**Product brief: compact folding camera quadcopter**

**Who and why**
- Travellers and first-time pilots who buy online and want steady aerial video from something that fits in a day bag.
- Returns come from cameras damaged in the post, propellers fitted to the wrong motor, and arms broken in handling.

**Volume**
- 500,000 a year.

**Size, mass and flight**
- At most 249.9 g ready to fly, to stay in the sub-250 g class.
- Folded, with propellers on: within 170 × 120 × 85 mm.
- 0.58 h (35 min) per charge from a 7 V pack, at a mean 33 W.
- Thrust of twice its weight, to hold position in gusts.

**Camera**
- Carries the chosen camera module: 20 × 17.5 × 15.6 mm, 7.5 g, 1 W, image area 13.1 × 9.8 mm.
- Steady view from straight down to 60° above the horizon in hover, and 20° to each side.
- Upright video at the same resolution as level video.
- Takes a 2 g filter on the lens.

**Sensing**
- Sees obstacles on all sides and below by day, and 15 m ahead in the dark.

**Handling**
- Opens and closes by hand.
- Battery and propellers change without tools; a propeller must not fit the wrong motor.
- Survives a 10 N push on any rotor, and a 1 m/s landing on hard ground.
- Arrives undamaged after a 1 m drop in its carton.

**Environment and standards**
- Outdoors, 0 to 40 °C, dusty take-off sites, no rain.
- Battery passes UN 38.3 for air freight.

**Must accept**
- USB-C for charging (mouth 8.4 × 2.6 mm) and a microSD card (15 × 11 × 1 mm).

The designer's answer:

**Rotor size against the folded box**

Mass and endurance pull against each other, so I start with the rotors. At 250 g each carries 0.61 N. A 152 mm disc has 0.0181 m², so the air passes through it at √(0.61 / (2 × 1.225 × 0.0181)) = 3.7 m/s and ideal power is 2.3 W a rotor. With blade, motor and controller losses, plus the electronics, 33 W in all is credible. Induced power goes as one over diameter. With 120 mm rotors it rises by 27%, and if the rotors take 28 of the 33 W, endurance drops to about 29 minutes. I keep 152 mm. In plan the front and rear discs then pass about 4 mm apart, so there is no room for more.

Rigid arms would make the aircraft about 380 mm wide, so they fold. If all four fold at one level, the front and rear propellers' blades lie side by side along the same flank. A folded pair is about 30 mm wide, so the second pair brings the width to about 165 mm, over the 120 allowed. I stack them instead. The front arms turn 155° about a slanted axis, under and back, and end upside down beside the tail. The rear arms turn 124° forward about an upright axis and lie above them. The blades swing on their own pivots to lie along the arms. Folded, that gives about 148 × 105 × 74 mm.

On the ground the aircraft stands on a leg under each front motor and two small feet under the tail. The body points 14° nose up, and the motor seats are angled so that the rotors lie nearly level.

**Arms that stay open**

A 1 m/s landing stopped in 3 mm of flex is 167 m/s². On 0.27 kg that is 45 N, or 11 N on each support. About 79 mm from the front hinge's axis it makes 0.9 N m, and it presses the arm on to its open stop, as thrust does. The rear arm is different: thrust and motor reaction both try to fold it. At full speed that is 1.8 N × 0.27 × 63.5 mm plus 23 N mm, about 54 N mm.

Each hinge is therefore a steel cartridge with a sprung cam. The spring gives 57 N at a stop; on a 35° ramp at 2.8 mm radius it holds 57 × 0.70 × 2.8 = 112 N mm before friction, twice what is needed. A shallower ramp pulls the arm home over the last 30°. A plastic cartridge would be lighter, but it would have to carry 0.9 / 0.00325 = 277 N on a stop lug about 1 mm wide. Base, sleeve and cam are metal injection moulded in 420 stainless and hardened: small, intricate, and two million sets a year.

The arms are glass-filled nylon with 0.8 mm walls, moulded open below and closed by welded covers over the leads.

**Motors and propellers**

The motor is a 2000 KV outrunner, 4.8 mN m per ampere. Hover takes 1.7 A, or 8 mN m; the 5 A limit gives 24. The rotor runs in two 2 × 5 mm bearings with 0.2 mm between stator and magnets. Its base is turned, so that bore and seat share one chucking. The bell is die-cast with its slots, then turned.

Propellers push down by up to 0.5 mm against a 5 N spring, twist 64° and rise behind lugs 0.35 mm high. Motor torque turns them shut, and the lugs hold them under braking. One hand has feet 40° wide reaching 6.2 mm, the other 50° and 5.7 mm, so neither enters the other's bell. Screws would need a tool.

**A camera that turns upright**

Cropping an upright picture out of a level one leaves a 5.5 × 9.8 mm strip, little more than half of the level 16:9 image. So the camera itself must roll. From the body outward the axes are tilt, pan and roll, with direct brushless drives. Travel is -135 to 80° in tilt from the body's line, ±25° in pan and -230 to 95° in roll. With the body 14° nose up in hover, tilt reaches from 121° below the horizon to 94° above it.

A 2 g filter 17 mm ahead of the tilt axis asks 0.33 mN m. If 25 g of gimbal is 3 mm out of balance, that adds 0.74. The tilt motor is rated at 2.5 mN m, the other two at 1.5. Yoke, pan arm and camera shell are die-cast magnesium, with bearing bores and axle holes reamed after casting. In aluminium they would weigh about 4 g more, though they would be stiffer. A conversion coat follows the reaming, as steel axles would corrode bare magnesium in damp air. The fork is moulded nylon.

Four hollow silicone dampers of 0.8 N/mm carry about 31 g, which floats at 51 Hz; the rotors turn at about 108 Hz in hover. The harness is 2.5 mm thick and passes the idler axle, lined to 2.7 mm. Only the camera's strands go on through the roll axle.

**Hull, heat and sensing**

The middle frame carries nearly everything. Top shell and bottom cover close it, all in PC-ABS, which lets the satellite antenna see through. Hinge collars and pod caps are separate mouldings, because their undercuts do not draw with the hull.

The main board lies over the battery tunnel, under an aluminium spreader that presses on the 2.5 W processor through a thermal pad. Air enters a filtered grille behind the camera and leaves by two outlets on top. Six small slots in the belly have no filter. A fan would cost mass and current. Without one the processor must slow down on the ground.

Four 200° fisheyes on one ribbed carrier cover all sides. Two LiDAR modules rated for 18 m look ahead along the body's line in the dark, and a stereo unit looks down.

**Battery and current**

Two 3.5 V, 2,788 mAh cells give 19.5 Wh. They sit in a flame-retardant case with about 2.5 mm free for swelling; a board with fuse and protection switches lies at their tail end. The pack slides in from the tail and is held by two pinch latches. Four motors at 5 A would draw more than the pack's 16 A, so the flight controller limits their sum.

**Assembly and service**

Motors go on the arms, with leads laid and covers closed. Hinge cartridges go on the frame, then the arms. The motor board follows and takes the soldered phase leads, then the main board and the spreader. The gimbal is built outward from the camera and hung on its dampers. The sensor carrier, top shell, pod caps and bottom cover close the hull; battery and propellers come last. A damaged arm is changed whole, with its motor, which means soldering.

**Check against the brief**

The model that follows doesn't yet have the changes called for here. It can't be released until the mass is down, the filter has its mount and the gimbal its travel cover, the belly slots are closed or filtered, the LiDARs' view ahead is settled, the picture's crop is programmed, and the tests still open below are passed with the thinner walls.

- Mass 249.9 g: missed. I estimate 258 g before leads. With aluminium gimbal castings it would be 262 g, as magnesium saves 0.9 g on each of their 4.8 cm³. Walls of 0.8 to 1.1 mm cause the rest. They must get thinner, which takes another moulder, as these are the least that our shop moulds. Whether that frees 8 g and the leads' mass has to be summed piece by piece, and it costs stiffness.
- Folded size: met, about 148 × 105 × 74 mm with the camera level, against 170 × 120 × 85 mm.
- 0.58 h: 19.5 / 33 = 0.59 h at 250 g, but missed at 258 g. The rotors' 28 W grow as mass to the 1.5, to 29.4 W; with 5 W of electronics that leaves 19.5 / 34.4 = 0.57 h. Bringing the mass down to 249.9 g must restore it; as that leaves only 0.01 h over on an estimated 33 W, a timed flight has to confirm it.
- Twice its weight in thrust: to be tested on a low pack. It needs 29.4 × 2.83 + 5 = 88 W, which is 12.6 A at 7 V but 14.7 A at 6 V, against 16 A, before the leads' mass and the motors' extra losses.
- Camera module, angles and upright video: met by room and travel (-121 to 94° against -90 to 60°, and 25° against 20° to each side), but with the camera level and panned 20° the front propellers' tips show at the picture's edge. The processor must be programmed to crop both edges alike, which narrows the picture but keeps its middle at 20°. Steadiness and harness life are to be tested.
- Filter: missed. The motors can hold 2 g, but the bezel has no mount for it. It must get a snap-on rim, whose clearance as the camera turns has to be worked out.
- Sensing: not shown in the dark. The LiDARs' 18 m rating covers the 15 m, but in hover they point 14° up, so their axes pass 3.7 m too high at that range. Either their field must be shown to reach that far down, or they must be turned down. Coverage by day is to be tested.
- Opening and closing by hand: met. 112 N mm plus friction is 2 to 3 N at a motor.
- Tool-free battery and propellers, no wrong fit: met. A wrong foot reaches 6.2 mm from the axis against the slot's 5.85 mm, or is 50° wide against 44°.
- 10 N push and 1 m/s landing: to be tested. The weak spots are the hinges' 1.4 mm screws in plastic posts: 0.9 / (3 × 0.0056) = 54 N each in front at landing, and 0.64 / (2 × 0.0056) = 57 N each behind under the 10 N push.
- 1 m carton drop: missed as it stands. Stopped in 10 mm it is 100 g, so a 31 g gimbal would pull its dampers 9.5 mm across a 4.6 mm gap. The frame has catch holes for a travel cover, which must still be designed, packed and tested in the drop.
- 0 to 40 °C and dust: to be tested, above all a hot processor on the ground. The six belly slots let dust in past the grille's filter, and must first be closed or get one of their own.
- UN 38.3: to be tested.
- USB-C and microSD: met, with mouths of 8.4 × 2.6 mm and 11.1 × 1.07 mm.
- 500,000 a year: the processes suit it; tooling is not costed.

design.py (build123d, millimetres) builds the pieces and their assembly, and ends with product, the parts list, where each made piece names the folder of its shop programs. Its other words: bodies: what moves as one, the first standing still; joins: how the copies of a body hold; joints: a tree, each at 0 in the pose drawn; stops: copies that meet at the end of a range; followers: pushed along until they touch; springs: their two ends; cables: drawn only; order: each copy with the way it comes from, and how far; show: about six seconds of the product at work; yearly: how many are made in a year; spec: the ratings, loads, sizes and flows of such a product; drives: what moves each axis; tools: tool points with their payload; balances: it walks, flies, swims or balances. Part 1 of 4:

FILE: design.py
"""Folding camera quadcopter of the 250 g class, with a three-axis gimbal.

The airframe's pieces are drawn in the body's own axes: origin on the tilt axis, y toward the tail, z toward its top.
"""

import functools
import math
from bisect import bisect
from itertools import accumulate

from build123d import *


# ---- Stance and pose
BODY_AT, BODY_PITCH = (0, 6, 48), 14  # nose up on the legs and the tail feet
TILT_POSE = 25
ROTOR_POSES = (58, 55, -30, -30)
TILT_RANGE, PAN_RANGE, ROLL_RANGE = (-135, 80), (-25, 25), (-230, 95)

# ---- Walls, fits and screws
WALL, SHELL_WALL, BELLY_WALL, THIN_WALL, ARM_WALL, CAST_WALL = 0.9, 1.05, 1.1, 0.9, 0.8, 1.0  # the least that the shop moulds
DRAFT, SHUT_OFF = 0.75, 4  # of walls, and of the edges of openings where a mould's halves meet
CORNER, ROOT = 0.5, 0.35  # radii inside where walls meet, and at the feet of ribs and bosses
SEATED, GATE_ROOM = 0.03, 0.5  # gaps round a bonded insert: at its seat, and at its gate's stub
PILOT, CLEAR, HEAD_ROOM, BOSS = 1.15, 1.6, 3.0, 3.2  # for 1.4 mm thread-forming screws
PILOT_DEPTH = 3.4
M16, M16_CLEAR, M16_HEAD_ROOM = 1.6, 1.8, 3.5

# ---- Hull
HULL_HALF, HULL_TAPER, WAIST = 27.2, 0.02, 3.7  # half width at y = 0, its loss per mm, height of the widest line
TAIL, TAIL_R = 121, 1.6
SEAM_NOSE, SEAM_FALL, SEAM_TAIL = 30, 0.155, 14.5  # the top shell's rim
SKIRT = -12  # the bottom cover's rim
DECK, DECK_TOP, DECK_FRONT = 7.3, 8.2, 37  # roof of the battery tunnel
BAY_BACK, CHEEK_FRONT = 28, 10.5
SHELF, SHELF_TOP, SHELF_EDGE = 21.1, 22, (16.6, 21)  # carries the gimbal's dampers, round a notch for the fork
GUIDE_PLAY, GUIDE_BOTTOM, GUIDE_FLARE, RAIL_X, RAIL_RAMP, LIP_DROP = 0.2, 2.8, (103, 111), 13, 110, 0.6  # lead the battery in
RIB, SHOULDER_RIB_X = 1, 28.6  # brace the posts of the hinges
CHEEK_HOLE = (16.5, -6, 2)  # y, z and diameter: the gimbal's travel cover catches here
GRILLE_HALF, GRILLE_PITCH, GRILLE_SLOTS = 23, 3.3, 10
# y, crown, half width of the crown, height of the shoulder
TOP_ROWS = [(0.5, 33.5, 14, 32), (1.5, 35, 14, 33), (4.5, 36.1, 14, 33.5), (12, 36.6, 14.5, 33), (28, 36.6, 16.5, 31), (50, 35.8, 17, 28), (75, 34, 16.5, 24.5), (92, 31.8, 16, 22), (104, 29, 15.5, 20.6), (114, 25.4, 15.5, 19.5), (119.5, 22.9, 15.5, 18.3), (TAIL, 21.4, 15.2, 17.2)]
# y, inner edge, outer edge, top, bottom, x of the ridge, top and bottom of the inner edge
POD_ROWS = [(-9.5, 15, 26, 36.8, 26, 24, 35, 28), (-8.5, 13.8, 29.5, 38.6, 24.8, 26, 35.2, 27.8), (-5, 13, 33.8, 40.8, 23.5, 28.5, 35.4, 27.5), (0, 12, 35.5, 41.8, 22.5, 29, 35.6, 27.2), (8, 11.5, 35.7, 42, 21, 28.5, 35, 27), (18, 12, 34.5, 41.3, 19.5, 27.5, 34.8, 25), (26, 13, 32.4, 39.8, 18.5, 26.5, 34.5, 24), (32, 14, 29.3, 37, 18.5, 24.5, 33.5, 24), (37, 15, 25.4, 32.5, 19.5, 22, 30.5, 24)]
# the blend between a pod and the crown: y, x and z of its valley, half width, rise inward and outward
BLEND_ROWS = [(3.5, 12.8, 35.1, 1, 0.05, 0.4), (6, 13.3, 35.5, 3, 0.1, 1.3), (10, 14.1, 35.7, 4.5, 0.2, 1.9), (22, 15.8, 35.7, 4.5, 0.25, 2), (26, 16.6, 35.7, 4, 0.2, 1.6), (29, 17.4, 35.2, 2.5, 0.6, 1.1), (32.5, 18.6, 34.3, 0.8, 0.5, 0.3)]
CAP_SEAM_AT, CAP_SEAM_TURN = (13.5, -0.2), 7  # the pod caps' seam in plan
CAP_PINS, CAP_PIN_D = [(23.6, 37.7), (27.2, 38.9), (27.7, 24.9)], 1.4  # x and z
# x, front, back, top
EAR_ROWS = [(17, 78, 119.5, 22.4), (26, 87, 119, 22), (33, 94, 116.5, 20.7), (37, 99, 113.5, 19.3), (38.2, 102, 111, 17.5)]
LOW_EAR, LOW_EAR_BOTTOM = [(22, 93, 0), (37.2, 99, 6), (37.2, 113.5, 6), (22, 116, 0)], -3
OUTLET = [(15.6, 104, 2), (19.5, 111, 2), (25.7, 110.4, 1.6), (25.7, 94, 2.5), (21, 80.5, 2), (16.2, 84, 5)]
OUTLET_SLOTS, LOUVRE_T = (88, 96.5, 105), 1.9
# y, belly
BELLY_ROWS = [(BAY_BACK, -14.8), (33, -16.7), (42, -18.9), (52, -20.1), (90, -20.8), (108, -20.3), (TAIL, -17)]
FIN = [(CHEEK_FRONT, -9, 0), (17.5, -28.6, 1.6), (20.5, -28.6, 1.6), (BAY_BACK - 0.2, -19, 6), (BAY_BACK - 0.2, -9, 0)]
FIN_OUT = 28.6
FOOT_X, FOOT_Y, FOOT_Z = 22.2, 105, -23.3
TOP_SCREWS = [(22.2, 40), (21.6, 114)]
BELLY_SCREWS, BELLY_SCREW_Z = [(21.3, 58), (21.3, 88)], -15.6
KEY_AT, KEY_D, KEY_SLOPE, KEY_PROUD = (0, 111), 7, 20, 0.5  # power key
LEVEL_LAMPS, PIPE_D, PIPE_SLACK = [(x, 103) for x in (-4.5, -1.5, 1.5, 4.5)], 1.5, 0.3  # show the charge
USB_AT, CARD_AT = (-8, TAIL - 0.2), (8, 118.9)  # their mouths
NOTCH_WIDTHS, NOTCH_TOP = (9.4, 14), 3.4  # the top shell's notches for the two, and their height over the board
USB_SIZE = (9, 7.35, 3.2)  # GCT USB4105
CARD_SOCKET = (11.95, 11.4, 1.42)  # Molex 104031; the card stands out to be pulled
DOWN_AT, DOWN_SIZE = (0, 74, -16), (13, 48, 2.8)  # downward sensor unit
DOWN_EYES = [(55, 5.5), (64, 4), (83, 6), (93, 5.5)]  # y and diameter: camera, lamp, infrared ranger, camera
BELLY_PANEL = (21, 54, 4)  # the seam round the sensors: width, length, corner

# ---- Sensors in the head
FRONT_EYE, FRONT_EYE_AIM = (30.4, -5.6, 32.4), (42, 8)  # centre; turned outward from ahead, raised
REAR_EYE, REAR_EYE_AIM = (27.1, 27.6, 34), (125, 33)
EYE_D, EYE_DEPTH = 11, 7
LIDAR_AT, LIDAR_DEPTH = (18.9, -9.5, 31.5), 7.5
LIDAR_WINDOW = [(-3.5, -3.2, 2.8), (3.8, -4.1, 1.8), (3.8, 4.1, 1.8), (-3.5, 3.2, 2.8)]
CARRIER_Z, CARRIER_SCREW = 29.8, (29.7, 15)

# ---- Boards and battery
BOARD = 0.8
MAIN_Z, MAIN_HALF, MAIN_FRONT, MAIN_BACK = 15.2, 19, 37, 119.6
MAIN_SCREWS = [(16, 41), (16, 74), (16, 116)]
ESC_Z, ESC_HALF, ESC_FRONT, ESC_BACK = 10.4, 19, 78, 112
ESC_SCREWS = [(16.6, 80.6), (15.5, 108.5)]
SOC_AT, SOC_SIZE = (0, 61), (14, 14, 1.2)
SWITCH_H, SWITCH_TRAVEL, BUTTON_D, BUTTON_RIM = 1.5, 0.25, 1.8, (2.4, 0.55, 0.9)  # the rim under the switch's cover: diameter, from, to
SPREADER_Z, SPREADER_T, SPREADER_SIZE, SPREADER_LIP = 18.2, 0.4, (47.4, 30), 4
SPREADER_SCREWS = [(21.3, 52), (21.3, 70)]
GNSS_MOUNTS, GNSS_Z, GNSS_SIZE, PATCH = (12.5, 12), 23.2, 30, (18, 18, 2.5)
PACK_HALF, PACK_BOTTOM, PACK_TOP, PACK_FRONT, PACK_BACK = 19.5, -15, 7, 45, 131
PACK_CAP_HALF, PACK_CAP_TOP = 23, 13.5
PACK_NOSE = 1  # chamfer
CELL, CELL_Z = (34.5, 68, 8), -5.3  # 2.5 mm stay free over the two cells, for them to swell
FRONT_PADS, REAR_PADS, PAD_PITCH = (10.4, 80.2), (16.8, 99), 2.3  # the middle one of each motor's three pads
LAMP_PADS = (17.4, 104.4)
CAMERA_SOCKET, MOTORS_SOCKET, VISION_SOCKET, DOWN_SOCKET = (6.5, 39.6), (-6.5, 39.6), (6.5, 44), (-6.5, 44)  # on top of the main board, ahead of the spreader
COAX_SOCKET, GNSS_SOCKET_Y = (16.2, 80), 80  # behind it
STACK_AT, STACK_SIZE = (0, 87), (4.4, 10.6)  # the main board is pressed on to the motor board
CELL_TABS = (9, CELL[2] / 2)  # each way from the middle of the two cells
PLUG_SIZE, PLUG_Y = (14, 5, 2.9), 112  # blade connector under the motor board

# ---- Arms
FRONT_MOTOR, FRONT_SWEEP, FRONT_CANT = (113.2, 0.6, 33.3), 24, 2
FRONT_REACH, FRONT_AXIS_Z, FRONT_HINGE_TURN, FRONT_HINGE_BACK = 84, 1.6, 58, 5.3
FRONT_FOLD, REAR_FOLD, STOWED_SPLAY = 155, 124, 3  # folded, the rear blades point a little outward
FRONT_SPLIT, FRONT_SEAM_X, FRONT_COVER = -0.9, -69, (-78, -11.5)
# x, half width, top, bottom
FRONT_ROWS = [(-85, 3.8, 8.2, -4.2), (-78, 4.3, 8.2, -4.9), (-69, 3.4, 7.8, -4.9), (-45, 3.2, 6.8, -4.5), (-19, 3.3, 5.7, -4.1), (-12, 4.3, 4.7, -3.9), (-7, 5.6, 2.2, -3.6)]
ROOT_PROFILE = [(0, 1.45), (7.9, 1.45), (7.5, 5.6, 6), (4.9, 9.7, 4), (0, 9.9)]
SHOULDER_R, SHOULDER_BORE, SHOULDER_FACE = 10.4, 8.15, 1
LEG_IN, LEG_KNEE, LEG_FOOT, LEG_Z, LEG_PAD = 7.6, (14.3, 4.2, -1.8), (12.1, 3.4), -32.9, 0.8
COAX_AT, COAX_WAY = (LEG_IN + 1.7, 0), 2.6  # the antenna lead's way down into the leg; it passes a U.FL plug
ROOT_WAY = (4.7, 6.9, 40, 113)  # the leads' way through a front root: radii, angle, its middle
REAR_HINGE, REAR_SWEEP, REAR_REACH, REAR_RISE, REAR_CANT = (31.6, 105, 9), 40, 63.5, 13.2, 8
REAR_ROOT_R, REAR_ROOT_HALF, REAR_BASE_Z = 5.6, 5, -6.6
JOURNAL_D, JOURNAL_BORE, JOURNAL_GAP = 5.4, 3.6, (120, 200)  # the top shell's journal is hollow, and open toward the hull for the leads: angle, its middle
LAMP_AT, LAMP_D, LAMP_H = 46, 2.6, 2.6  # status lamp under each rear arm
REAR_SLOPE, REAR_SEAM_X, REAR_COVER = 14, 20, (8, 52)
# x, half width, top and bottom from the cover's seam
REAR_ROWS = [(1, 4, 6.4, -2.1), (10, 4.1, 5.8, -3.2), (20, 4, 5.4, -4.4), (40, 3.9, 5, -4.6), (51, 4, 4.8, -3.8), (57, 4.4, 2.4, -2.4)]
REAR_SPLIT = -3.6  # the cover's seam, carried on to the hinge's axis
SEAT_R, SEAT_RIM, SEAT_FLOOR, FRONT_SEAT_BOTTOM, REAR_SEAT_BOTTOM = 10.2, 2.3, -1, -3.8, -2.5

# ---- Hinge cartridge, packed with PTFE-thickened synthetic grease (friction 0.05 to 0.1)
HINGE_PLATE, HINGE_SCREW_R = 1.2, 5.6
FRONT_HINGE_SCREWS, REAR_HINGE_SCREWS = (0, 110, -110), (-90, 90)
POST_D, POST_FLATS = 3.8, 2.6  # the hardened post is one with its base, and takes the arm's bending
PIN_D, PIN_HEAD, PIN_RIVET = 1.4, (6.6, 0.5), (2.6, 0.5)
COLLAR_H, COLLAR_FILLET = 0.8, 0.15  # under the pin's head and as wide as the post: it backs the head inside the spring
SLEEVE_D, SLEEVE_BORE, SLEEVE_FLOOR = 7.6, 6.7, 0.6
SOCKET_R = SLEEVE_D / 2 + 0.13  # in an arm's root, behind its crush ribs
TRACK, NOSE_R, NOSE_Z = 0.75, 0.6, 1.3
RAMP, KNEE, RUN_IN = 35, 0.35, 20  # steep up to the knee: 0.2 N m to leave a stop; then shallow: the arm springs home from 30 degrees
CAM_D, CAM_T, CAM_FLAT = 6.5, 1.0, 0.2
SPRING_D, SPRING_WIRE, SPRING_FITTED, SPRING_FREE, SPRING_COILS = 6.3, 1.1, 5.4, 6.5, 2  # 57 N at a stop, 90 N between
STOP_R, STOP_ANGLE = (2.75, 3.75), 30
FRONT_LUG, REAR_LUG, LUG_W = (5.4, 3.6, 6.8), (5.2, 2.6, 4.8), 2.8  # reach, from, to
LUG_SCREW = (6.3, 5.2)  # radius and height of its seat

# ---- Rotor drive: 9-slot, 12-pole outrunner
BASE_D, BASE_T, BASE_TUBE, BASE_H, BASE_SCREW_R = 13.6, 2, 6.6, 8, 5.1
BASE_FLAT = 4.2  # three flats between the screws: the leads come down over one, well inside the magnets
F682 = (2, 5, 2.3, 6.1, 0.6)  # flanged bearing: bore, outside, width, flange, its width
BASE_BORE = F682[1] - 0.01  # N7
STATOR_D, STATOR_Z, STATOR_T = 14.6, 3.3, 4
BELL_D, BELL_Z, RING_TOP, BELL_TOP, BELL_PLATE = 18.4, 2.6, 8.2, 11.3, 1.1
RING_BORE, RING_IRON = 15, 17.2
SHAFT_FROM, SHAFT_TO, SHAFT_HEAD, SHAFT_PRESS, CLIP_T = -1.8, 13.6, (2.5, 0.5), 0.01, 0.4  # the head keeps the bell on
PILOT_BORE, PILOT_PLAY = 4, 0.03  # the hub's reamed bore on the bell's turned post
LOCK_R, LOCK_TURN, LOCK_FOOT_T = (3.6, 4.9), 64, 0.8  # bayonet: radii of a leg, twist, thickness of a foot
LOCK_FEET = {1: (40, 6.2), -1: (50, 5.7)}  # angle and reach of the feet for each spin: neither enters the other's bell
LOCK_LUG, LOCK_PUSH = 0.35, 0.5  # the lugs that a foot rises behind, and how far the hub can be pushed down to pass them
LOCK_SPRING_D, LOCK_SPRING_WIRE, LOCK_SPRING_FREE, LOCK_SPRING_COILS = 3.4, 0.4, 4.9, 3  # 5 N seats the feet, 6 N frees them
PROP_R, PIVOT_R, HUB_W = 76, 7.3, 6.2
HUB_Z, BLADE_Z, BLADE_ROOT_T, HUB_TOP = 12.7, 15.3, 2.6, 18
# radius, leading edge, trailing edge, pitch angle, thickness
BLADE_ROWS = [(8.6, 2.2, -2.2, 3, 2), (13, 3.1, -3, 11, 1.8), (21, 4.8, -5.5, 19, 1.4), (29, 5.6, -8.2, 19.5, 1.2), (38, 5.9, -10, 16.5, 1.1), (51, 5.6, -9.3, 12.5, 1), (64, 4.5, -7.2, 10, 0.95), (PROP_R - 0.3, 3.1, -3.9, 8.5, 0.9)]
BLADE_EDGE, BLADE_NOSE, BLADE_TAPER = 0.2, 0.6, 1.2  # both edges, and the widths of the round nose and of the taper to the trailing edge
CHORD_STEPS = (0, 0.025, 0.065, 0.18, 0.34, 0.55, 0.74, 0.87, 0.945, 1)  # about where the points of a section lie
BLADE_WEB = 0.9  # between nose and taper a blade is no thinner than the shop moulds
BLADE_ROOT_R, BLADE_FLAT = HUB_W / 2 - 0.2, 0.5  # a flat on the root's heel keeps the gate's stub off the hub
BLADE_SWING = 112  # each way, until a blade meets the hub; the spin holds the blades out
TIP_BAND, TIP_RUN = 2.3, 6.5  # soft bumper round the tip and the leading corner

# ---- Gimbal
DRUM_D, DRUM_X, CAP_R, CAP_H = 16.9, 25.6, 8.4, 3.4
TILT_WALL, PAN_WALL, ROLL_WALL, IDLER_WALL = 3.8, 2.5, 4.8, 2.3  # each drum up to its cap
CAP_CONE, NOTCH_W, CAP_NOTCH = 30, 2.6, 1.3  # each drum ends in a cone that centres its cap; the notch for the leads
TILT_NOTCH, PAN_NOTCH, ROLL_NOTCH, IDLER_NOTCH = 55, -55, 0, 125
MF63, MF74 = (3, 6, 2, 7.2, 0.6), (4, 7, 2, 8.2, 0.6)  # the idler's is larger, for the whole harness to pass its axle
AXLE_STEP, AXLE_PRESS, BOND, LEAD_IN = 0.3, 0.02, 0.02, 0.25  # an axle's tail is pressed in up to its shoulder; play of a bonded seat
DRUM_FLOOR, DRUM_TUBE, DRUM_TUBE_TOP, IDLER_TUBE_TOP = 1.15, 7.9, 3.0, 1.5
LINK_FACE, LINK_GRIP, AXLE_END, IDLER_END, AXLE_BORE, IDLER_BORE = -0.9, 1.6, 4.7, 1.5, 1.9, 3
TILT_STACK = 1.2  # the tilt motor carries the whole gimbal, and is this much longer than the other two
LINER_WALL, LINER_PLAY = 0.125, 0.05  # a bonded sleeve keeps the harness off an axle's bore
YOKE_IN, YOKE_DISC, YOKE_HALF = 21.2, 16.6, 4
TILT_STOP_Z, TILT_LUG_R, ROLL_LUG_R, ROLL_LUG_H = 8.7, 9.7, (5.8, 8), 0.7
PAN_Z, ROLL_Y = -18.5, 7.3
CAMERA_SEAM, CAMERA_FRONT, LENS_X, WINDOW_Y = -7, -17, 1.7, -14.3
CAMERA_HALF, CAMERA_HIGH, CAMERA_R = 15.6, 13.2, 15.6
FIN_PITCH, FIN_COUNT = 2.8, 7
FUNNEL, WINDOW = (22, 20.5, 6), (14.4, 10.6, 4.5)
FORK_Z, FORK_T, STRUT_T = 26.6, 0.9, 2.2
DAMPERS = [(19.7, 14.7), (14.5, 33)]
DAMPER_NECK, DAMPER_WALL, MOUNT_NECK, MOUNT_WAIST = 3.4, 0.5, 2.0, 1.2  # silicone of 30 Shore A


# ---- Places
BODY = Pos(*BODY_AT) * Rot(-BODY_PITCH, 0, 0)
FRONT = Pos(*FRONT_MOTOR) * Rot(0, FRONT_CANT, 0) * Rot(0, 0, -FRONT_SWEEP)  # right front arm: origin under its motor, x outward
FRONT_PIVOT = Pos(-FRONT_REACH, 0, FRONT_AXIS_Z) * Rot(0, 0, FRONT_HINGE_TURN) * Rot(0, 90, 0) * Rot(0, 0, 180) * Pos(0, 0, -FRONT_HINGE_BACK)
SHOULDER = BODY.inverse() * FRONT * FRONT_PIVOT  # the front hinge in the body: z its axis, x up toward the root screw, y toward the arm
REAR_IN_BODY = Pos(*REAR_HINGE) * Rot(0, 0, REAR_SWEEP)
REAR = BODY * REAR_IN_BODY  # right rear arm: origin on its hinge, x outward
REAR_SEAT = Pos(REAR_REACH, 0, REAR_RISE) * Rot(0, 0, -REAR_SWEEP) * Rot(BODY_PITCH, 0, 0) * Rot(0, REAR_CANT, 0) * Rot(0, 0, REAR_SWEEP)
CAP_SEAM = Pos(*CAP_SEAM_AT) * Rot(0, 0, CAP_SEAM_TURN)
TILT_DRUM, IDLER_DRUM = Pos(-DRUM_X, 0, 0) * Rot(0, -90, 0), Pos(DRUM_X, 0, 0) * Rot(0, 90, 0)  # each drum: z away from the link that it turns
PAN_DRUM, ROLL_DRUM = Pos(0, 0, PAN_Z) * Rot(180, 0, 0), Pos(0, ROLL_Y, 0) * Rot(-90, 0, 0)
SIDE, FACING = Plane.YZ, Plane((0, 0, 0), (1, 0, 0), (0, -1, 0))  # sketches in (y, z) and in (x, z)


def aimed(at, aim):
    return Pos(*at) * Rot(0, 0, aim[0]) * Rot(90 - aim[1], 0, 0)


EYES = [aimed(FRONT_EYE, FRONT_EYE_AIM), aimed(REAR_EYE, REAR_EYE_AIM)]
LIDAR = aimed(LIDAR_AT, (0, 0))


def other_side(place, across=Plane.XZ):
    """The mirror image of a place, for a piece that is symmetric about that plane of its own, or mirrored in it."""
    p = Plane(place)
    flip = lambda v: Vector(-v.X, v.Y, v.Z)
    return Plane(flip(p.origin), flip(p.x_dir) * (1 if across == Plane.XZ else -1), flip(p.z_dir)).location


def spot(place, x=0, y=0, z=0):
    return tuple((place * Pos(x, y, z)).position)


def way(place, x=0, y=0, z=1):
    return tuple(Vector(spot(place, x, y, z)) - place.position)


def pairs(points):
    return [(side * x, y) for x, y in points for side in (1, -1)]


def slope(degrees):
    return math.tan(math.radians(degrees))


def flank(y, z):
    """Half width of the hull."""
    return HULL_HALF - HULL_TAPER * y - slope(DRAFT) * abs(z - WAIST)


def seam(y):
    return max(SEAM_NOSE - SEAM_FALL * y, SEAM_TAIL)


# ---- Sketches and bodies. A corner is (a, b) or (a, b, radius)
def fitted(corners):
    """Each corner's point, the ways to its neighbours, and its radius, made smaller where a side is too short for it."""
    points, count = [Vector(c[0], c[1]) for c in corners], len(corners)
    ways = [((points[k - 1] - p).normalized(), (points[(k + 1) % count] - p).normalized()) for k, p in enumerate(points)]
    tangents = [slope(u.get_angle(v) / 2) for u, v in ways]
    backs = [(c[2] if len(c) > 2 else 0) / t for c, t in zip(corners, tangents)]
    shares = [min(1, 0.94 * (points[(k + 1) % count] - points[k]).length / (backs[k] + backs[(k + 1) % count] + 1e-9)) for k in range(count)]
    return [(p, u, v, b * t * min(shares[k - 1], shares[k]), t) for k, (p, (u, v), b, t) in enumerate(zip(points, ways, backs, tangents))]


def outline(corners, place=Vector):
    """A closed wire of lines and arcs."""
    edges, ends, at = [], [], lambda p: place(p.X, p.Y)
    for p, u, v, radius, tangent in fitted(corners):
        a, b = p + u * (radius / tangent), p + v * (radius / tangent)
        ends.append((a, p + (u + v).normalized() * (radius * (math.hypot(1, 1 / tangent) - 1)) if radius else None, b))
    for k, (a, middle, b) in enumerate(ends):
        if middle is not None:
            edges.append(Edge.make_three_point_arc(at(a), at(middle), at(b)))
        edges.append(Edge.make_line(at(b), at(ends[(k + 1) % len(ends)][0])))
    return Wire(edges)


def normals(corners):
    """The outward normal of the side that starts at each corner."""
    sides = list(zip(corners, corners[1:] + corners[:1]))
    hand = math.copysign(1, sum(a[0] * b[1] - a[1] * b[0] for a, b in sides))
    return [Vector(b[1] - a[1], a[0] - b[0]).normalized() * hand for a, b in sides]


def inset(corners, gaps):
    """The outline with each side moved inward."""
    gaps = gaps if isinstance(gaps, list) else [gaps] * len(corners)
    out, ns = [], normals(corners)
    for k, (p, _, _, radius, _) in enumerate(fitted(corners)):
        m, n, g, h = ns[k - 1], ns[k], gaps[k - 1], gaps[k]
        turn = m.X * n.Y - m.Y * n.X
        out.append((p.X - (g * n.Y - h * m.Y) / turn, p.Y - (h * m.X - g * n.X) / turn, radius and max(radius - math.copysign(1, (Vector(corners[k][:2]) - Vector(corners[k - 1][:2])).dot(n)) * (g + h) / 2, 0.2)))
    return out


def symmetric(half):
    return half + [(-c[0], *c[1:]) for c in half[::-1] if c[0]]


def oblong(a0, a1, b0, b1, radius=0):
    return [(a0, b0, radius), (a1, b0, radius), (a1, b1, radius), (a0, b1, radius)]


def centred(width, height, radius=0, a=0, b=0):
    return oblong(a - width / 2, a + width / 2, b - height / 2, b + height / 2, radius)


def sketch(corners, height=0, plane=Plane.XY):
    return Face(outline(corners, lambda a, b: plane.from_local_coords((a, b, height))))


def stack(layers, plane=Plane.XY):
    """A body with straight sides through (height, corners) layers."""
    return Solid.make_loft([sketch(corners, height, plane).outer_wire() for height, corners in layers], ruled=True)


def prism(corners, start, end, draft=0, plane=Plane.XY):
    """An extrusion that narrows from start to end by its draft."""
    if draft:
        return stack([(start, corners), (end, inset(corners, abs(end - start) * slope(draft)))], plane)
    return Solid.extrude(sketch(corners, start, plane), plane.z_dir * (end - start))


def slot_face(width, slack):
    """A hole that is longer along x by its slack."""
    with BuildSketch() as slot:
        SlotCenterToCenter(slack, width)
    return slot.sketch.face()


def block(x0, x1, y0, y1, z0, z1):
    return Solid.make_box(x1 - x0, y1 - y0, z1 - z0, Plane((x0, y0, z0)))


def profile(corners):
    """Half of a round piece's section, in (radius, z)."""
    return sketch(corners, 0, FACING)


def turned(corners, angle=360, middle=0):
    return Rot(0, 0, middle - angle / 2 if angle < 360 else 0) * Solid.revolve(profile(corners), angle, Axis.Z)


def peg(x, y, start, end, d, draft=0):
    """A pin along z, d across at its end and thicker toward its start."""
    return Pos(x, y) * turned([(0, start), (d / 2 + abs(end - start) * slope(draft), start), (d / 2, end), (0, end)])


def post(x, y, floor, end, d, draft):
    """A peg that stands on a wall's face, with a fillet round its foot."""
    r, sunk = d / 2 + abs(end - floor) * slope(draft), floor - math.copysign(0.2, end - floor)
    return Pos(x, y) * turned([(0, sunk), (r + ROOT + 0.05, sunk), (r + ROOT + 0.05, floor), (r, floor, ROOT), (d / 2, end), (0, end)])


def pilot(x, y, mouth, floor):
    """The hole for a thread-forming screw, with its lead-in."""
    down = math.copysign(1, floor - mouth)
    return Pos(x, y) * turned([(0, mouth - down), (PILOT / 2 + 0.2, mouth - down), (PILOT / 2 + 0.2, mouth), (PILOT / 2, mouth + 0.3 * down), (PILOT / 2, floor), (0, floor)])


def both(*solids):
    return [s for solid in solids for s in (solid, solid.mirror(Plane.YZ))]


def between(rows, station):
    """The row at that station, on curves that pass through the given rows and never overshoot them."""
    k = min(max(bisect([r[0] for r in rows], station) - 1, 0), len(rows) - 2)
    rate = lambda i, j: (rows[i + 1][j] - rows[i][j]) / (rows[i + 1][0] - rows[i][0])
    eased = lambda p, q: 2 * p * q / (p + q) if p * q > 0 else 0
    lean = lambda i, j: eased(rate(max(i - 1, 0), j), rate(min(i, len(rows) - 2), j))
    h = rows[k + 1][0] - rows[k][0]
    t = (station - rows[k][0]) / h
    return (station, *((1 + 2 * t) * (1 - t) ** 2 * rows[k][j] + t * (1 - t) ** 2 * h * lean(k, j) + t * t * (3 - 2 * t) * rows[k + 1][j] + t * t * (t - 1) * h * lean(k + 1, j) for j in range(1, len(rows[0]))))


def flow(rows, section, axis, wall=0.0, span=None, count=16):
    """A smooth body along axis "x" or "y" through the section of each row; with wall, the room inside it."""
    first, last = rows[0][0], rows[-1][0]
    start, end = span or (first + wall, last - wall)
    at = lambda s: section(*between(rows, min(max(s, first), last)))

    def inside(s):
        corners = at(s)
        near = [(at(s + wall * f), wall * math.sqrt(1 - f * f)) for f in (-0.9, -0.7, -0.4, 0, 0.4, 0.7, 0.9)]
        reach = lambda c, k, n: (Vector(c[k][:2]) + Vector(c[(k + 1) % len(c)][:2])).dot(n) / 2
        return inset(corners, [max(reach(corners, k, n) - reach(c, k, n) + rest for c, rest in near) for k, n in enumerate(normals(corners))])

    fine = [start + (end - start) * k / 240 for k in range(241)]
    shapes = [at(s) for s in fine]
    run = [0, *accumulate(math.hypot(fine[1] - fine[0], max(math.dist(p[:2], q[:2]) for p, q in zip(a, b))) for a, b in zip(shapes, shapes[1:]))]
    stations = [between(list(zip(run, fine)), run[-1] * k / (count - 1))[1] for k in range(count)]
    place = lambda s: (lambda a, b: Vector(s, a, b)) if axis == "x" else (lambda a, b: Vector(a, s, b))
    return Solid.make_loft([outline(inside(s) if wall else at(s), place(s)) for s in stations])


def cut(*solids):
    add(list(solids), mode=Mode.SUBTRACT)


def keep(solid):
    add(solid, mode=Mode.INTERSECT)


# ---- The skin
def top_section(y, crown, half, shoulder):
    low = seam(y) - 4
    return symmetric([(flank(y, low), low), (flank(y, shoulder), shoulder, 3), (half, crown - 0.7, 2.4), (0, crown, 90)])


def pod_section(y, inner, outer, top, bottom, ridge, inner_top, inner_bottom, drop=0):
    low = seam(y) - 2.6
    return [(inner, inner_bottom, 3), (ridge - 2.5, bottom - 2 * drop, 8), (outer + 0.1, low - drop, 5), (outer - 0.3, low + 0.62 * (top - low), 8), (ridge, top, 7), (inner + 0.4, inner_top, 3)]


def blend_section(y, x, z, half, inward, outward):
    return [(x - half, z + inward), (x, z, 40), (x + half, z + outward), (x + half, z + outward - 0.3), (x, z - 0.3), (x - half, z + inward - 0.3)]


def ear_section(x, front, back, top):
    return [(front, SEAM_TAIL - 3), (back, SEAM_TAIL - 3), (back - 0.5, top, 2.2), (front + 0.5, max(top - 0.7, SEAM_TAIL + 2.6), 1.8)]


def belly_section(y, belly):
    return symmetric([(flank(y, SKIRT + 3), SKIRT + 3), (flank(y, belly), belly + 0.3, 3.5), (0, belly, 300)])


@functools.cache
def top_skin(wall=0.0):
    return flow(TOP_ROWS, top_section, "y", wall, count=30)


@functools.cache
def pod_skin(wall=0.0, drop=0):
    """The right pod, with a facet for each fisheye; with drop, its side runs straight down past the rim."""
    return flow(POD_ROWS, functools.partial(pod_section, drop=drop), "y", wall, count=20).cut(*(eye * block(-15, 15, -15, 15, -0.5 - wall, 9) for eye in EYES))


@functools.cache
def ear_skin(wall=0.0):
    return flow(EAR_ROWS, ear_section, "x", wall, count=10)


@functools.cache
def belly_skin(wall=0.0):
    return flow(BELLY_ROWS, belly_section, "y", wall, count=34)


def below_seam(lift=0.0, reach=70):
    """All that lies under the top shell's rim."""
    knee = (SEAM_NOSE - SEAM_TAIL) / SEAM_FALL
    return prism([(-reach, seam(-reach) + lift), (knee, SEAM_TAIL + lift), (TAIL + reach, SEAM_TAIL + lift), (TAIL + reach, -reach), (-reach, -reach)], -reach, reach, plane=SIDE)


def ahead_of_cap_seam(gap=0.0):
    return CAP_SEAM * block(-6, 40, -30, gap, 15, 50)


def plan(z, gap=0.0, front=0, lean=0.0):
    """The hull's outline at that height."""
    back = TAIL - gap - slope(DRAFT) * abs(z - WAIST) + lean
    return symmetric([(flank(front, z) - gap + lean, front), (flank(back, z) - gap + lean, back, TAIL_R - gap)])


def eye_opening(eye, direction, gap, narrowed=0.0):
    """The way that a fisheye's rim takes through a shell which comes on along that direction; it may narrow inward."""
    rim = lambda along, less=0.0: Pos(Vector(direction) * along) * eye * Pos(0, 0, -0.5) * Wire.make_circle(EYE_D / 2 + gap - less)
    return Solid.make_loft([rim(-2.1, narrowed), rim(0.1), rim(6.9)], ruled=True) if narrowed else Solid.extrude(Face(rim(-2.1)), Vector(direction) * 9)


def front_eye_opening():
    return eye_opening(EYES[0], (0, -1, 0), 0.45, 0.22)


def port_notches():
    """For USB-C (8.4 x 2.6 mouth) and the microSD card (11 x 1, with room for a fingernail); they widen toward the rim."""
    top, flare = MAIN_Z + BOARD + NOTCH_TOP, 9 * slope(SHUT_OFF)
    return [Pos(x, 0) * prism(symmetric([(width / 2 + flare, top - 9), (width / 2, top, 1.4)]), -TAIL - 2, -TAIL + 1.6, plane=FACING) for (x, _), width in zip((USB_AT, CARD_AT), NOTCH_WIDTHS)]


def lamp_slot():
    """Close across the row of light pipes, and slack along it, where the two mouldings' pitches scatter."""
    return slot_face(PIPE_D + 0.1, PIPE_SLACK)


def top_openings():
    """Outlets, rear fisheyes, level lamps, power key and ports."""
    lamps = [Pos(x, y, 22) * Solid.extrude(lamp_slot(), (0, 0, 13)) for x, y in LEVEL_LAMPS]
    return [*both(prism(OUTLET, SEAM_TAIL + 2, 40), eye_opening(EYES[1], (0, 0, 1), 0.85)), *lamps, peg(*KEY_AT, 22, 35, KEY_D + 0.3), *port_notches()]


def tail_draft(gap=0.0):
    """What lies behind the top shell's leaning tail face."""
    return prism([(TAIL - gap - slope(DRAFT) * (z - WAIST), z) for z in (WAIST, 40)] + [(TAIL + 5, 40), (TAIL + 5, WAIST)], -40, 40, plane=SIDE)


def top_screw_z(y):
    return seam(y) - 0.5


def make_top_shell():
    with BuildPart() as shell:
        add(top_skin())
        add(both(pod_skin(), ear_skin()))
        add(both(flow(BLEND_ROWS, blend_section, "y", count=12)))
        cut(top_skin(SHELL_WALL).cut(tail_draft(SHELL_WALL + 0.05)), tail_draft())
        cut(*both(pod_skin(SHELL_WALL, 1.5)))
        cut(*both(ear_skin(SHELL_WALL)))
        cut(below_seam(), *both(ahead_of_cap_seam()))
        for x, y in TOP_SCREWS:
            boss = peg(x, y, 40, top_screw_z(y), BOSS, 0.5)
            add(both(boss & top_skin(WALL / 2)))
            if y > EAR_ROWS[0][1]:
                add(both(boss & ear_skin(WALL / 2)))
            cut(*both(pilot(x, y, top_screw_z(y), top_screw_z(y) + 3.6)))
        x, y, z = REAR_HINGE  # upper journal of each rear arm
        top = z + REAR_ROOT_HALF + 0.3
        r, bore, (gap, middle) = JOURNAL_D / 2, JOURNAL_BORE / 2, JOURNAL_GAP
        section = [(bore + 0.3, top - 1.3), (r - 0.2, top - 1.3), (r, top - 1.1), (r, top), (r + 0.5, top), (r + 0.6, top + 8), (bore - 0.1, top + 8), (bore, top - 1)]
        add(both(Pos(x, y) * turned(section, 360 - gap, middle + 180) & ear_skin(WALL / 2)))
        cut(*top_openings())
    return shell.part


def lidar_opening(gap=0.0):
    return LIDAR * prism(inset(LIDAR_WINDOW, gap), -1.5, 2)


def cap_pins():
    """They enter the frame and the top shell along their walls, and carry a knock on the nose."""
    return [Rot(-90, 0, 0) * peg(x, -z, -7, 3.8, CAP_PIN_D, 0.7) & pod_skin(WALL / 2) for x, z in CAP_PINS]


def make_pod_cap_right():
    with BuildPart() as cap:
        add(pod_skin())
        cut(pod_skin(WALL + 0.15))
        keep(ahead_of_cap_seam())
        add(cap_pins())
        cut(lidar_opening(), front_eye_opening())
    return cap.part


def make_pod_cap_left():
    with BuildPart() as cap:
        add(make_pod_cap_right().mirror(Plane.YZ))
    return cap.part


def make_lidar_window():
    with BuildPart() as window:
        extrude(sketch(inset(LIDAR_WINDOW, [SEATED, GATE_ROOM, SEATED, SEATED]), -1.1), 1, dir=(0, 0, 1))
    return window.part


def under_outlet(depth, gap, draft=0):
    """What lies that deep under the skin, within an outlet's outline."""
    column = prism(inset(OUTLET, gap), SEAM_TAIL + 0.6, 40, draft)
    return Pos(0, 0, -depth) * (top_skin() & column).fuse(ear_skin() & column)


def make_outlet_louvre_right():
    with BuildPart() as louvre:
        add(under_outlet(0, [SEATED, SEATED, GATE_ROOM, SEATED, SEATED, SEATED]))
        cut(under_outlet(LOUVRE_T, -0.3))
        for y in OUTLET_SLOTS:
            cut(prism(inset(OUTLET, [1.3, 1.3, 1.1 + GATE_ROOM, 1.3, 1.3, 1.3]), 0, 45) & block(0, 40, y - 2.6, y + 2.6, 0, 45))
    return louvre.part


def make_outlet_louvre_left():
    with BuildPart() as louvre:
        add(make_outlet_louvre_right().mirror(Plane.YZ))
    return louvre.part


def key_face():
    return Pos(0, 0, between(TOP_ROWS, KEY_AT[1])[1] - MAIN_Z - BOARD + KEY_PROUD) * Rot(-KEY_SLOPE, 0, 0)


def make_power_key():
    """Rigid, with a cupped foot on the switch's button; the switch's dome brings it back."""
    flange = -KEY_PROUD - SHELL_WALL - 0.3
    with BuildPart() as key:
        add(peg(0, 0, 0, 20, KEY_D) & key_face() * block(-9, 9, -9, 9, flange - 0.1, 0))
        add(peg(0, 0, 0, 20, KEY_D + 2) & key_face() * block(-9, 9, -9, 9, flange - WALL, flange))
        cut(peg(0, 0, 0, 20, KEY_D - 2 * WALL - 0.2) & key_face() * block(-9, 9, -9, 9, -9, -1.1))
        add(peg(0, 0, key_face().position.Z - 0.6, SWITCH_H - 0.1, 2.4, 1))
        cut(turned([(0, SWITCH_H), (BUTTON_D / 2, SWITCH_H), (BUTTON_D / 2 + 0.2, SWITCH_H - 0.2), (0, SWITCH_H - 0.2)]))
    return key.part


PIPE_TOP = between(TOP_ROWS, LEVEL_LAMPS[0][1] + PIPE_D / 2)[1] - 0.15


def make_light_guide():
    (x, y), bar = LEVEL_LAMPS[-1], PIPE_TOP - SHELL_WALL - 0.25
    with BuildPart() as guide:
        add([peg(*at, PIPE_TOP, MAIN_Z + BOARD + 1, PIPE_D) for at in LEVEL_LAMPS])
        add(block(-x - 1.5, x + 1.5, y - 0.5, y + 0.5, bar - 1.2, bar))
    return guide.part


# ---- Middle frame
def hinge_screws(angles, fold):
    """Where a hinge base's screws stand round the axis, in the hinge's own axes with the arm open."""
    return [(HINGE_SCREW_R * math.cos(math.radians(a + fold / 2)), HINGE_SCREW_R * math.sin(math.radians(a + fold / 2))) for a in angles]


def outside_flank(depth):
    """What lies to the right of the hull's wall, from that depth in it."""
    return stack([(z, [(flank(-10, z) - depth, -10), (60, -10), (60, TAIL + 10), (flank(TAIL + 10, z) - depth, TAIL + 10)]) for z in (-35, WAIST, 45)])


def nose_back(z):
    """The opening between the nose and the board room leans forward, from the deck's edge to the shelf's."""
    return DECK_FRONT + 0.2 - (z - DECK) * slope(SHUT_OFF)


def upper_room(back=TAIL - WALL):
    """Over the deck and the shelf, rounded where these meet the hull's walls."""
    half = lambda y, z: flank(y, seam(y)) - WALL - 0.009 * (seam(y) - z)
    wall = lambda y, z: (half(DECK_FRONT, z) + (half(back, z) - 0.05 - half(DECK_FRONT, z)) * (y - DECK_FRONT) / (back - DECK_FRONT), y)
    over_deck = stack([(z, symmetric([wall(nose_back(z) - 0.2, z), (*wall(back - 0.01 * (SEAM_TAIL - z) - 0.15, z), TAIL_R - 0.8)])) for z in (DECK_TOP, 35)])
    over_shelf = prism(symmetric([(flank(y, seam(y)) - WALL - 0.1, y) for y in (-5, DECK_FRONT + 1)]), SHELF_TOP, 40, -0.6)
    return [room.fillet(CORNER, room.edges().group_by(Axis.Z)[0].sort_by(Axis.Y)[1:]) for room in (over_deck, over_shelf)]


def lower_room(front, back, top, radius=0):
    """Open below; back gives the place of its end at each height."""
    wall = lambda y, z: (flank(y, SKIRT) - WALL - 0.009 * (z - SKIRT), y)
    return stack([(z, symmetric([wall(front + 0.01 * (z - top), z), (*wall(back(z), z), radius)])) for z in (-32, top)])


def lower_rooms():
    """Gimbal bay, nose and battery tunnel, rounded where their roofs and the bulkhead meet the hull's walls."""
    drafted = lambda y: lambda z: y - 0.01 * (z - SKIRT)
    bay, nose, tunnel = lower_room(-5, drafted(BAY_BACK), SHELF), lower_room(BAY_BACK + 1.4, nose_back, SHELF), lower_room(DECK_FRONT - 1, drafted(TAIL - WALL - 0.2), DECK, TAIL_R - 0.8)
    roof = lambda room: room.edges().group_by(Axis.Z)[-1].sort_by(Axis.Y)
    upright = lambda room: room.edges().filter_by(lambda edge: edge.bounding_box().size.Z > 1).sort_by(Axis.Y)
    return bay.fillet(CORNER, [*roof(bay)[1:], *upright(bay)[2:]]), nose.fillet(CORNER, [*roof(nose)[:-1], *upright(nose)[:2]]), tunnel.fillet(CORNER, roof(tunnel)[1:])


def deck_windows():
    cells = [(x, y, 12, 10.4) for x in (-6.9, 6.9) for y in (45.4, 57.6, 69.8, 82, 94.2)] + [(x, y, 3.8, h) for x in (-16.6, 16.6) for y, h in ((50.5, 13), (65, 12.4), (89, 10.4), (101, 10))]
    return [prism(centred(w, h, 1.2, x, y), DECK - 1, DECK_TOP + 1) for x, y, w, h in cells]


def battery_guide():
    """Hangs from the deck beside the battery, and flares toward the mouth."""
    (knee, end), front = GUIDE_FLARE, BELLY_SCREWS[0][1]
    inner = [(case_section(y)[1][0] + GUIDE_PLAY, y) for y in (front, knee)] + [(flank(end, DECK) - WALL + 0.1, end)]
    guide = prism(inner + [(inner[2][0] + 0.3, end - 1.3), (inner[1][0] + WALL + 0.1, knee - 0.3), (inner[0][0] + WALL + 0.1, front)], DECK + 0.2, GUIDE_BOTTOM, 0.6)
    guide = guide.fuse(block(inner[0][0] - 0.6, HULL_HALF, front - 1, end + 1, DECK, DECK + 0.3))
    foot = guide.faces().filter_by_position(Axis.Z, DECK - 0.01, DECK + 0.01)[0].inner_wires()[0]
    return guide.fillet(ROOT, foot.edges()).cut(outside_flank(WALL / 2))


CABLE_HOLE = oblong(29.9, 33, -6, -2, 1.2)  # y and z, in the front hinge's pocket


def cheek_holes():
    """Under each shoulder: the way in for the arm's leads, slots for the collar's dowels, and the catch of the travel cover."""
    y, z, d = CHEEK_HOLE
    slots = [centred(1.7, 1.25, 0.5, *spot(place, z=-0.35)[1:]) for place in shoulder_dowels()]
    return [*(prism(corners, 24.5, 28, plane=SIDE) for corners in (CABLE_HOLE, *slots)), Pos(0, y, z) * Rot(0, 90, 0) * peg(0, 0, 24.5, 28, d)]


def shoulder_pilots():
    return [SHOULDER * Pos(x, y, -HINGE_PLATE) for x, y in hinge_screws(FRONT_HINGE_SCREWS, FRONT_FOLD)]


def shoulder_posts():
    """The right front hinge's three posts stand square to the hull, and are wide enough for their slanted screws."""
    posts = []
    for place in shoulder_pilots():
        (x, y, z), (_, y_tip, z_tip) = spot(place), spot(place, z=-PILOT_DEPTH)
        posts.append(prism(oblong(y_tip - 1.3, y + 1.35, z_tip - 1.5, z + 1.5, 1.3), flank(y, z) - 0.5, x + 2, 0.6, SIDE).cut(SHOULDER * over_hinge()))
    return posts


def shoulder_ribs():
    """They tie the feet of the three posts together, which so load the hull's wall as one."""
    feet = [spot(place, z=-PILOT_DEPTH / 2)[1:] for place in shoulder_pilots()]
    return [Pos(0, *a) * Rot(math.degrees(math.atan2(b[1] - a[1], b[0] - a[0])), 0, 0) * prism(oblong(0, math.dist(a, b), -RIB / 2, RIB / 2), flank(*a) - 0.5, SHOULDER_RIB_X, 0.6, SIDE) for a, b in zip(feet, feet[1:] + feet[:1])]


def over_hinge():
    return block(-20, 20, -20, 20, -HINGE_PLATE, 20)


def fin():
    return prism(FIN, 24, FIN_OUT, plane=SIDE) & prism([(24, -9), (FIN_OUT - 1.5, -9), (FIN_OUT, -14), (FIN_OUT - 0.7, -30), (24, -30)], -40, 0, plane=FACING)


def shoulder_dowels():
    """Two pins on the collar's edge, along the hinge's axis; each place lies on the hull."""
    places = [SHOULDER * Rot(0, 0, a) * Pos(SHOULDER_R - 0.3, 0, 0) for a in (-20, 40)]
    proud = lambda place, z: (lambda x, y, height: x - flank(y, height))(*spot(place, z=z))
    return [place * Pos(0, 0, -10 * proud(place, 0) / (proud(place, 0) - proud(place, -10))) for place in places]


def make_shoulder_right():  # a piece of its own, as a slanted slide would have to form it on the frame
    """The collar round a front hinge; z is the hinge's axis."""
    r, face, wall = SHOULDER_R, SHOULDER_FACE, 1.1
    with BuildPart() as collar:
        revolve(profile([(r + 0.6 - wall, -22), (r + 0.6, -22), (r, face, 1.8), (SHOULDER_BORE, face), (SHOULDER_BORE, face - wall), (r - wall + 0.03, face - wall, 0.6)]), Axis.Z)
        keep(SHOULDER.inverse() * outside_flank(0))
        cut(SHOULDER.inverse() * fin())
        add([SHOULDER.inverse() * place * peg(0, 0, 1, -1, 1) for place in shoulder_dowels()])
    return collar.part


def make_shoulder_left():
    with BuildPart() as collar:
        add(make_shoulder_right().mirror(Plane.XZ))
    return collar.part

def eared_hull():
    """With an ear under each rear hinge, rounded where it leaves the wall."""
    ear = stack([(WAIST - 0.05, LOW_EAR), (LOW_EAR_BOTTOM + 1.2, inset(LOW_EAR, 0.2)), (LOW_EAR_BOTTOM, inset(LOW_EAR, 1))])
    hull = stack([(z, plan(z)) for z in (SKIRT, WAIST, 33)]).fuse(*both(ear)).solid()
    return hull.fillet(CORNER, [edge for face in hull.faces() for root in face.inner_wires() for edge in root.edges().sort_by(Axis.Z)[:-1]])


def beside_hull(room, depth=0.0):
    """The part of a room that lies outside the hull, rounded along the hull's wall."""
    room = (room & outside_flank(depth)).solid()
    wall = room.faces().sort_by(Axis.X)[0]
    return room.fillet(ROOT, [edge for edge in wall.edges() if not any(edge.is_same(rim) for rim in room.faces().sort_by(Axis.Z)[-1].edges())])


def make_middle_frame():
    with BuildPart() as frame:
        add(eared_hull())
        # Fins beside the gimbal
        add(both(fin()))
        # Undersides of the pods
        add(both((pod_skin() & outside_flank(0.4) & below_seam(0.5)).cut(beside_hull(pod_skin(WALL) & below_seam(1), 0.02))))
        # Posts of the front hinges
        add(both(*shoulder_posts(), *shoulder_ribs()))
        # Trays of the rear hinges, with their posts and ribs
        cut(*both(beside_hull(stack([(WAIST - 0.02, inset(LOW_EAR, WALL)), (LOW_EAR_BOTTOM + 1.7, inset(LOW_EAR, WALL + 0.2)), (LOW_EAR_BOTTOM + WALL, inset(LOW_EAR, WALL + 0.7))]))))
        feet = [REAR_IN_BODY * Pos(x, y, REAR_BASE_Z - HINGE_PLATE) for x, y in hinge_screws(REAR_HINGE_SCREWS, -REAR_FOLD)]
        posts = [foot * peg(0, 0, LOW_EAR_BOTTOM + 0.5 - spot(foot)[2], 0, BOSS - 0.2) for foot in feet]
        ribs = [prism(centred(30, RIB, 0, *spot(foot)[:2]), LOW_EAR_BOTTOM + 0.5, spot(foot)[2] - 0.2, 0.6) & prism(inset(LOW_EAR, 0.7), LOW_EAR_BOTTOM, WAIST) for foot in feet]
        add(both(*posts, *(rib & outside_flank(0.5) for rib in ribs)))
        # Gimbal bay, battery tunnel and board room
        bay, nose, tunnel = lower_rooms()
        for room in (bay, nose, tunnel, *upper_room()):
            cut(room)
        cut(prism(symmetric([(25.6, -6), (25.4, 11, 1), (SHELF_EDGE[0], 11, 2), (*SHELF_EDGE, 2)]), SHELF - 1, SHELF_TOP + 1))
        cut(prism(oblong(-11.5, 11.5, BAY_BACK + 1.4, DECK_FRONT + 3, 1.5), SHELF - 1, SHELF_TOP + 1))
        cut(prism(oblong(-GRILLE_HALF, GRILLE_HALF, BAY_BACK - 1.5, BAY_BACK + 3), SKIRT - 1, SHELF, 0.5))
        cut(prism([(-5, -35), (CHEEK_FRONT, -35), (CHEEK_FRONT, 13, 8), (3, 23), (-5, 23)], -40, 40, plane=SIDE))
        cut(prism(oblong(-PACK_CAP_HALF + 0.7, PACK_CAP_HALF - 0.7, TAIL - 4, TAIL + 3), SKIRT - 1, DECK, 0.5), block(-14, 14, TAIL - 4, TAIL + 3, DECK - 1, 20))
        cut(*both(ahead_of_cap_seam()))
        add(both(peg(*CARRIER_SCREW, 19, CARRIER_Z, BOSS, 0.5) & pod_skin(WALL / 2)))
        keep(below_seam().fuse(*(peg(x, y, 20, 35, BOSS + 0.4) for x, y in pairs([CARRIER_SCREW]))))
        cut(*deck_windows(), prism(centred(PLUG_SIZE[0] + 3, 24, 1, 0, PLUG_Y + 4.5), DECK - 1, DECK_TOP + 1))
        # Posts, wells and holes
        seats = [(MAIN_SCREWS, MAIN_Z), (ESC_SCREWS, ESC_Z), (SPREADER_SCREWS, SPREADER_Z)]
        add([post(x, y, DECK_TOP, z, BOSS - 0.2, 0.6) for points, z in seats for x, y in pairs(points)])
        add([post(x, y, DECK_TOP, top_screw_z(y), HEAD_ROOM + 2 * WALL, 0.6).cut(nose) for x, y in pairs(TOP_SCREWS)])
        x, y = TOP_SCREWS[0]
        add(both(prism(oblong(x - 1, flank(y, seam(y)) - 0.4, nose_back(SHELF) - 0.6, y + 2.2), DECK + 0.2, top_screw_z(y) - 0.05, 0.6).cut(nose)))  # ties the shelf to the deck
        add([post(x, y, DECK, BELLY_SCREW_Z, BOSS, 0.5) for x, y in pairs(BELLY_SCREWS)])
        add(both(battery_guide()))
        cut(*(pilot(x, y, z, max(z - 3.8, DECK + 0.5)) for points, z in [*seats, ([CARRIER_SCREW], CARRIER_Z)] for x, y in pairs(points)))
        cut(*(peg(x, y, DECK - 0.1, top_screw_z(y) - 1, HEAD_ROOM, 0.5) for x, y in pairs(TOP_SCREWS)))
        cut(*(peg(x, y, DECK, top_screw_z(y) + 1, CLEAR) for x, y in pairs(TOP_SCREWS)))
        cut(*(pilot(x, y, BELLY_SCREW_Z, BELLY_SCREW_Z + 3.8) for x, y in pairs(BELLY_SCREWS)))
        cut(*(peg(x, y, DECK_TOP + 0.5, DECK - 12, 1.5, 0.5) for x, y in pairs(BELLY_SCREWS)))
        cut(*(peg(x, y, SHELF - 1, SHELF_TOP + 1, DAMPER_NECK) for x, y in pairs(DAMPERS)))
        cut(*both(*cheek_holes()))
        cut(*both(*(place * peg(0, 0, 0.5, -PILOT_DEPTH, PILOT) for place in shoulder_pilots())))
        cut(*both(*(foot * pilot(0, 0, 0, 0.1 - PILOT_DEPTH) for foot in feet)))
    return frame.part


def make_inlet_grille():
    """Closes the back of the gimbal bay; drawn in (x, z), its face toward +z."""
    with BuildPart() as grille:
        low, high = GRILLE_HALF - slope(0.5) - 0.05, GRILLE_HALF - (SHELF - SKIRT + 1) * slope(0.5) - 0.05
        extrude(sketch(symmetric([(low, SKIRT), (high, SHELF - GATE_ROOM)]), -0.2 - SHELL_WALL), SHELL_WALL, dir=(0, 0, 1))
        extrude(sketch(centred(GRILLE_PITCH * GRILLE_SLOTS + 1.2, SHELF + 0.2, 1, 0, (SHELF - 2) / 2), -0.2), 1, dir=(0, 0, 1))
        with BuildSketch(Plane.XY.offset(-2)):
            with Locations((0, (SHELF - 2) / 2)), GridLocations(GRILLE_PITCH, 0, GRILLE_SLOTS, 1):
                SlotOverall(SHELF - 2, GRILLE_PITCH - 1.2, rotation=90)
        extrude(amount=4, mode=Mode.SUBTRACT)
    return grille.part


FILTER = (GRILLE_PITCH * GRILLE_SLOTS + 2, SHELF - 0.5, 0.5)


def make_dust_filter():
    return plain(*FILTER, 1)


def belly_openings():
    eyes = [peg(0, y, -25, -17, d + 0.3) for y, d in DOWN_EYES]
    vents = [prism(centred(7, 1.6, 0.7, x, y), -25, -14) for x, y in pairs([(5, 34), (5, 37.5), (5, 41)])]
    return eyes + vents


def tail_notch():
    """Lets the battery slide in."""
    return prism(oblong(-PACK_CAP_HALF + 0.7, PACK_CAP_HALF - 0.7, PACK_BOTTOM - LIP_DROP, 0, 2), -TAIL - 1, -TAIL + 2, plane=FACING)


def belly_room():
    """Inside the bottom cover, rounded at its front wall and along the feet of the battery's two rails."""
    room = belly_skin(BELLY_WALL)
    room = room.fillet(CORNER, room.faces().sort_by(Axis.Y)[0].edges())
    rails = both(prism(oblong(RAIL_X - 0.62, RAIL_X + 0.62, PACK_FRONT + 2, TAIL + 1, 0.5), -21.5, PACK_BOTTOM + 1, 0.6))
    railed = room.cut(*rails).solid()
    feet = [edge for edge in railed.edges() if abs(abs(edge.center().X) - RAIL_X) < 0.7 and edge.center().Z < PACK_BOTTOM - 2 and edge.length > 20]
    top = [(y, case_section(y)[0][1] - 0.1) for y in (PACK_FRONT, RAIL_RAMP)] + [(y, PACK_BOTTOM - LIP_DROP - 0.1) for y in (TAIL - 2, TAIL)]
    return railed.fillet(ROOT, feet), room & prism([*top, (TAIL, 0), (PACK_FRONT, 0)], -RAIL_X - 2, RAIL_X + 2, plane=SIDE)


def make_bottom_cover():
    with BuildPart() as cover:
        add(belly_skin())
        foot = stack([(-16, oblong(FOOT_X - 2.6, FOOT_X + 1.9, FOOT_Y - 13, FOOT_Y + 3, 1.2)), (FOOT_Z, oblong(FOOT_X - 1.2, FOOT_X + 1.2, FOOT_Y - 2.5, FOOT_Y + 0.3, 0.8))])
        add(both(foot))
        for room in belly_room():
            cut(room)
        cut(block(-40, 40, 0, 130, SKIRT, 0), tail_notch())
        # Sensor pads and screw wells
        pads = [prism(centred(DOWN_SIZE[0], 1.1, 0, 0, y), -21.5, DOWN_AT[2] - DOWN_SIZE[2]) for y in (DOWN_AT[1] - 14.3, DOWN_AT[1] + 14.3)]
        wells = [peg(x, y, -22, BELLY_SCREW_Z, HEAD_ROOM + 2 * WALL + 0.2, 1) for x, y in pairs(BELLY_SCREWS)]
        add([s & belly_skin(WALL / 2) for s in pads + wells])
        cut(*(peg(x, y, BELLY_SCREW_Z, SKIRT + 1, BOSS + 0.4) for x, y in pairs(BELLY_SCREWS)))
        cut(*(peg(x, y, -24, BELLY_SCREW_Z - 1, HEAD_ROOM, 1) for x, y in pairs(BELLY_SCREWS)))
        cut(*(peg(x, y, -22, BELLY_SCREW_Z + 1, CLEAR) for x, y in pairs(BELLY_SCREWS)))
        cut(*belly_openings())
        panel = centred(*BELLY_PANEL, *DOWN_AT[:2])
        cut(prism(panel, -25, -17).cut(prism(inset(panel, 0.5), -26, -16), Pos(0, 0, 0.15) * belly_skin()))
    return cover.part


def make_vision_carrier():
    """An X of ribbed arms that keeps the four fisheyes and the LiDAR in line."""
    top, hub = CARRIER_Z + THIN_WALL, (0, 15)
    backs = [eye * Pos(0, 0, -EYE_DEPTH) for eye in EYES]
    with BuildPart() as carrier:
        for x, y in [spot(backs[0], 0, 0, -1.5)[:2], spot(backs[1], 0, 0, -2.5)[:2], CARRIER_SCREW]:
            length, place = math.dist(hub, (x, y)), Pos(*hub) * Rot(0, 0, math.degrees(math.atan2(y - hub[1], x)))
            add(both(place * prism(oblong(-1, length + (2 if y == CARRIER_SCREW[1] else 0.5), -2.2, 2.2, 1), CARRIER_Z, top)))
            add(both(place * prism(oblong(0, length - (2.5 if y == CARRIER_SCREW[1] else 0), -0.45, 0.45), top, top + 2.2)))
        add(peg(*hub, CARRIER_Z, top + 2.4, 8))
        cut(peg(*hub, top, top + 3, 6))
        for back, aim in zip(backs, (FRONT_EYE_AIM, REAR_EYE_AIM)):
            foot = Pos(*spot(back)[:2]) * Rot(0, 0, aim[0])
            z, lean = spot(back)[2], slope(aim[1])
            high = z + 2.6
            add(both(foot * prism([(-(z - CARRIER_Z) * lean, CARRIER_Z), (2.6 * lean + 1.3, CARRIER_Z), (2.6 * lean + 1.1, high), (2.6 * lean, high)], -2.95 - ARM_WALL, 2.95 + ARM_WALL, plane=SIDE)))
            cheek = [(-(z - CARRIER_Z) * lean - 1, CARRIER_Z), (2.6 * lean + 0.5, CARRIER_Z), (2.6 * lean + 0.5, high), (2.6 * lean - 0.9, high)]
            add(both(*(foot * prism(cheek, side * 2.95, side * (2.95 + ARM_WALL), plane=SIDE) for side in (1, -1))))  # each module lies between two cheeks
        x, y, z = LIDAR_AT
        add(both(prism([(x - 2.8, y + LIDAR_DEPTH), (x + 2.2, y + LIDAR_DEPTH), (x + 4, y + LIDAR_DEPTH + 5), (x - 2.8, y + LIDAR_DEPTH + 8)], CARRIER_Z, top), block(x - 2.8, x + 2.2, y + LIDAR_DEPTH, y + LIDAR_DEPTH + 1, top, top + 2.4)))
        add(both(block(x - 3.4, x - 2.6, y + LIDAR_DEPTH - 1.2, y + LIDAR_DEPTH + 1, CARRIER_Z, top + 2.4)))
        cut(*(peg(x, y, CARRIER_Z - 1, top + 1, CLEAR) for x, y in pairs([CARRIER_SCREW])))
    return carrier.part


# ---- Arms
def arm_section(split):
    def section(x, half, top, bottom):
        widest = split(x) + 0.25
        return symmetric([(half - 0.45, bottom, 2.8), (half, widest), (half - 0.75, top, 2.6)])
    return section


def rear_split(x):
    return REAR_SPLIT + x * slope(REAR_SLOPE)


@functools.cache
def front_shaft(wall=0.0):
    return flow(FRONT_ROWS, arm_section(lambda x: FRONT_SPLIT), "x", wall, (FRONT_COVER[0] + 2, FRONT_COVER[1] - 1) if wall else None)
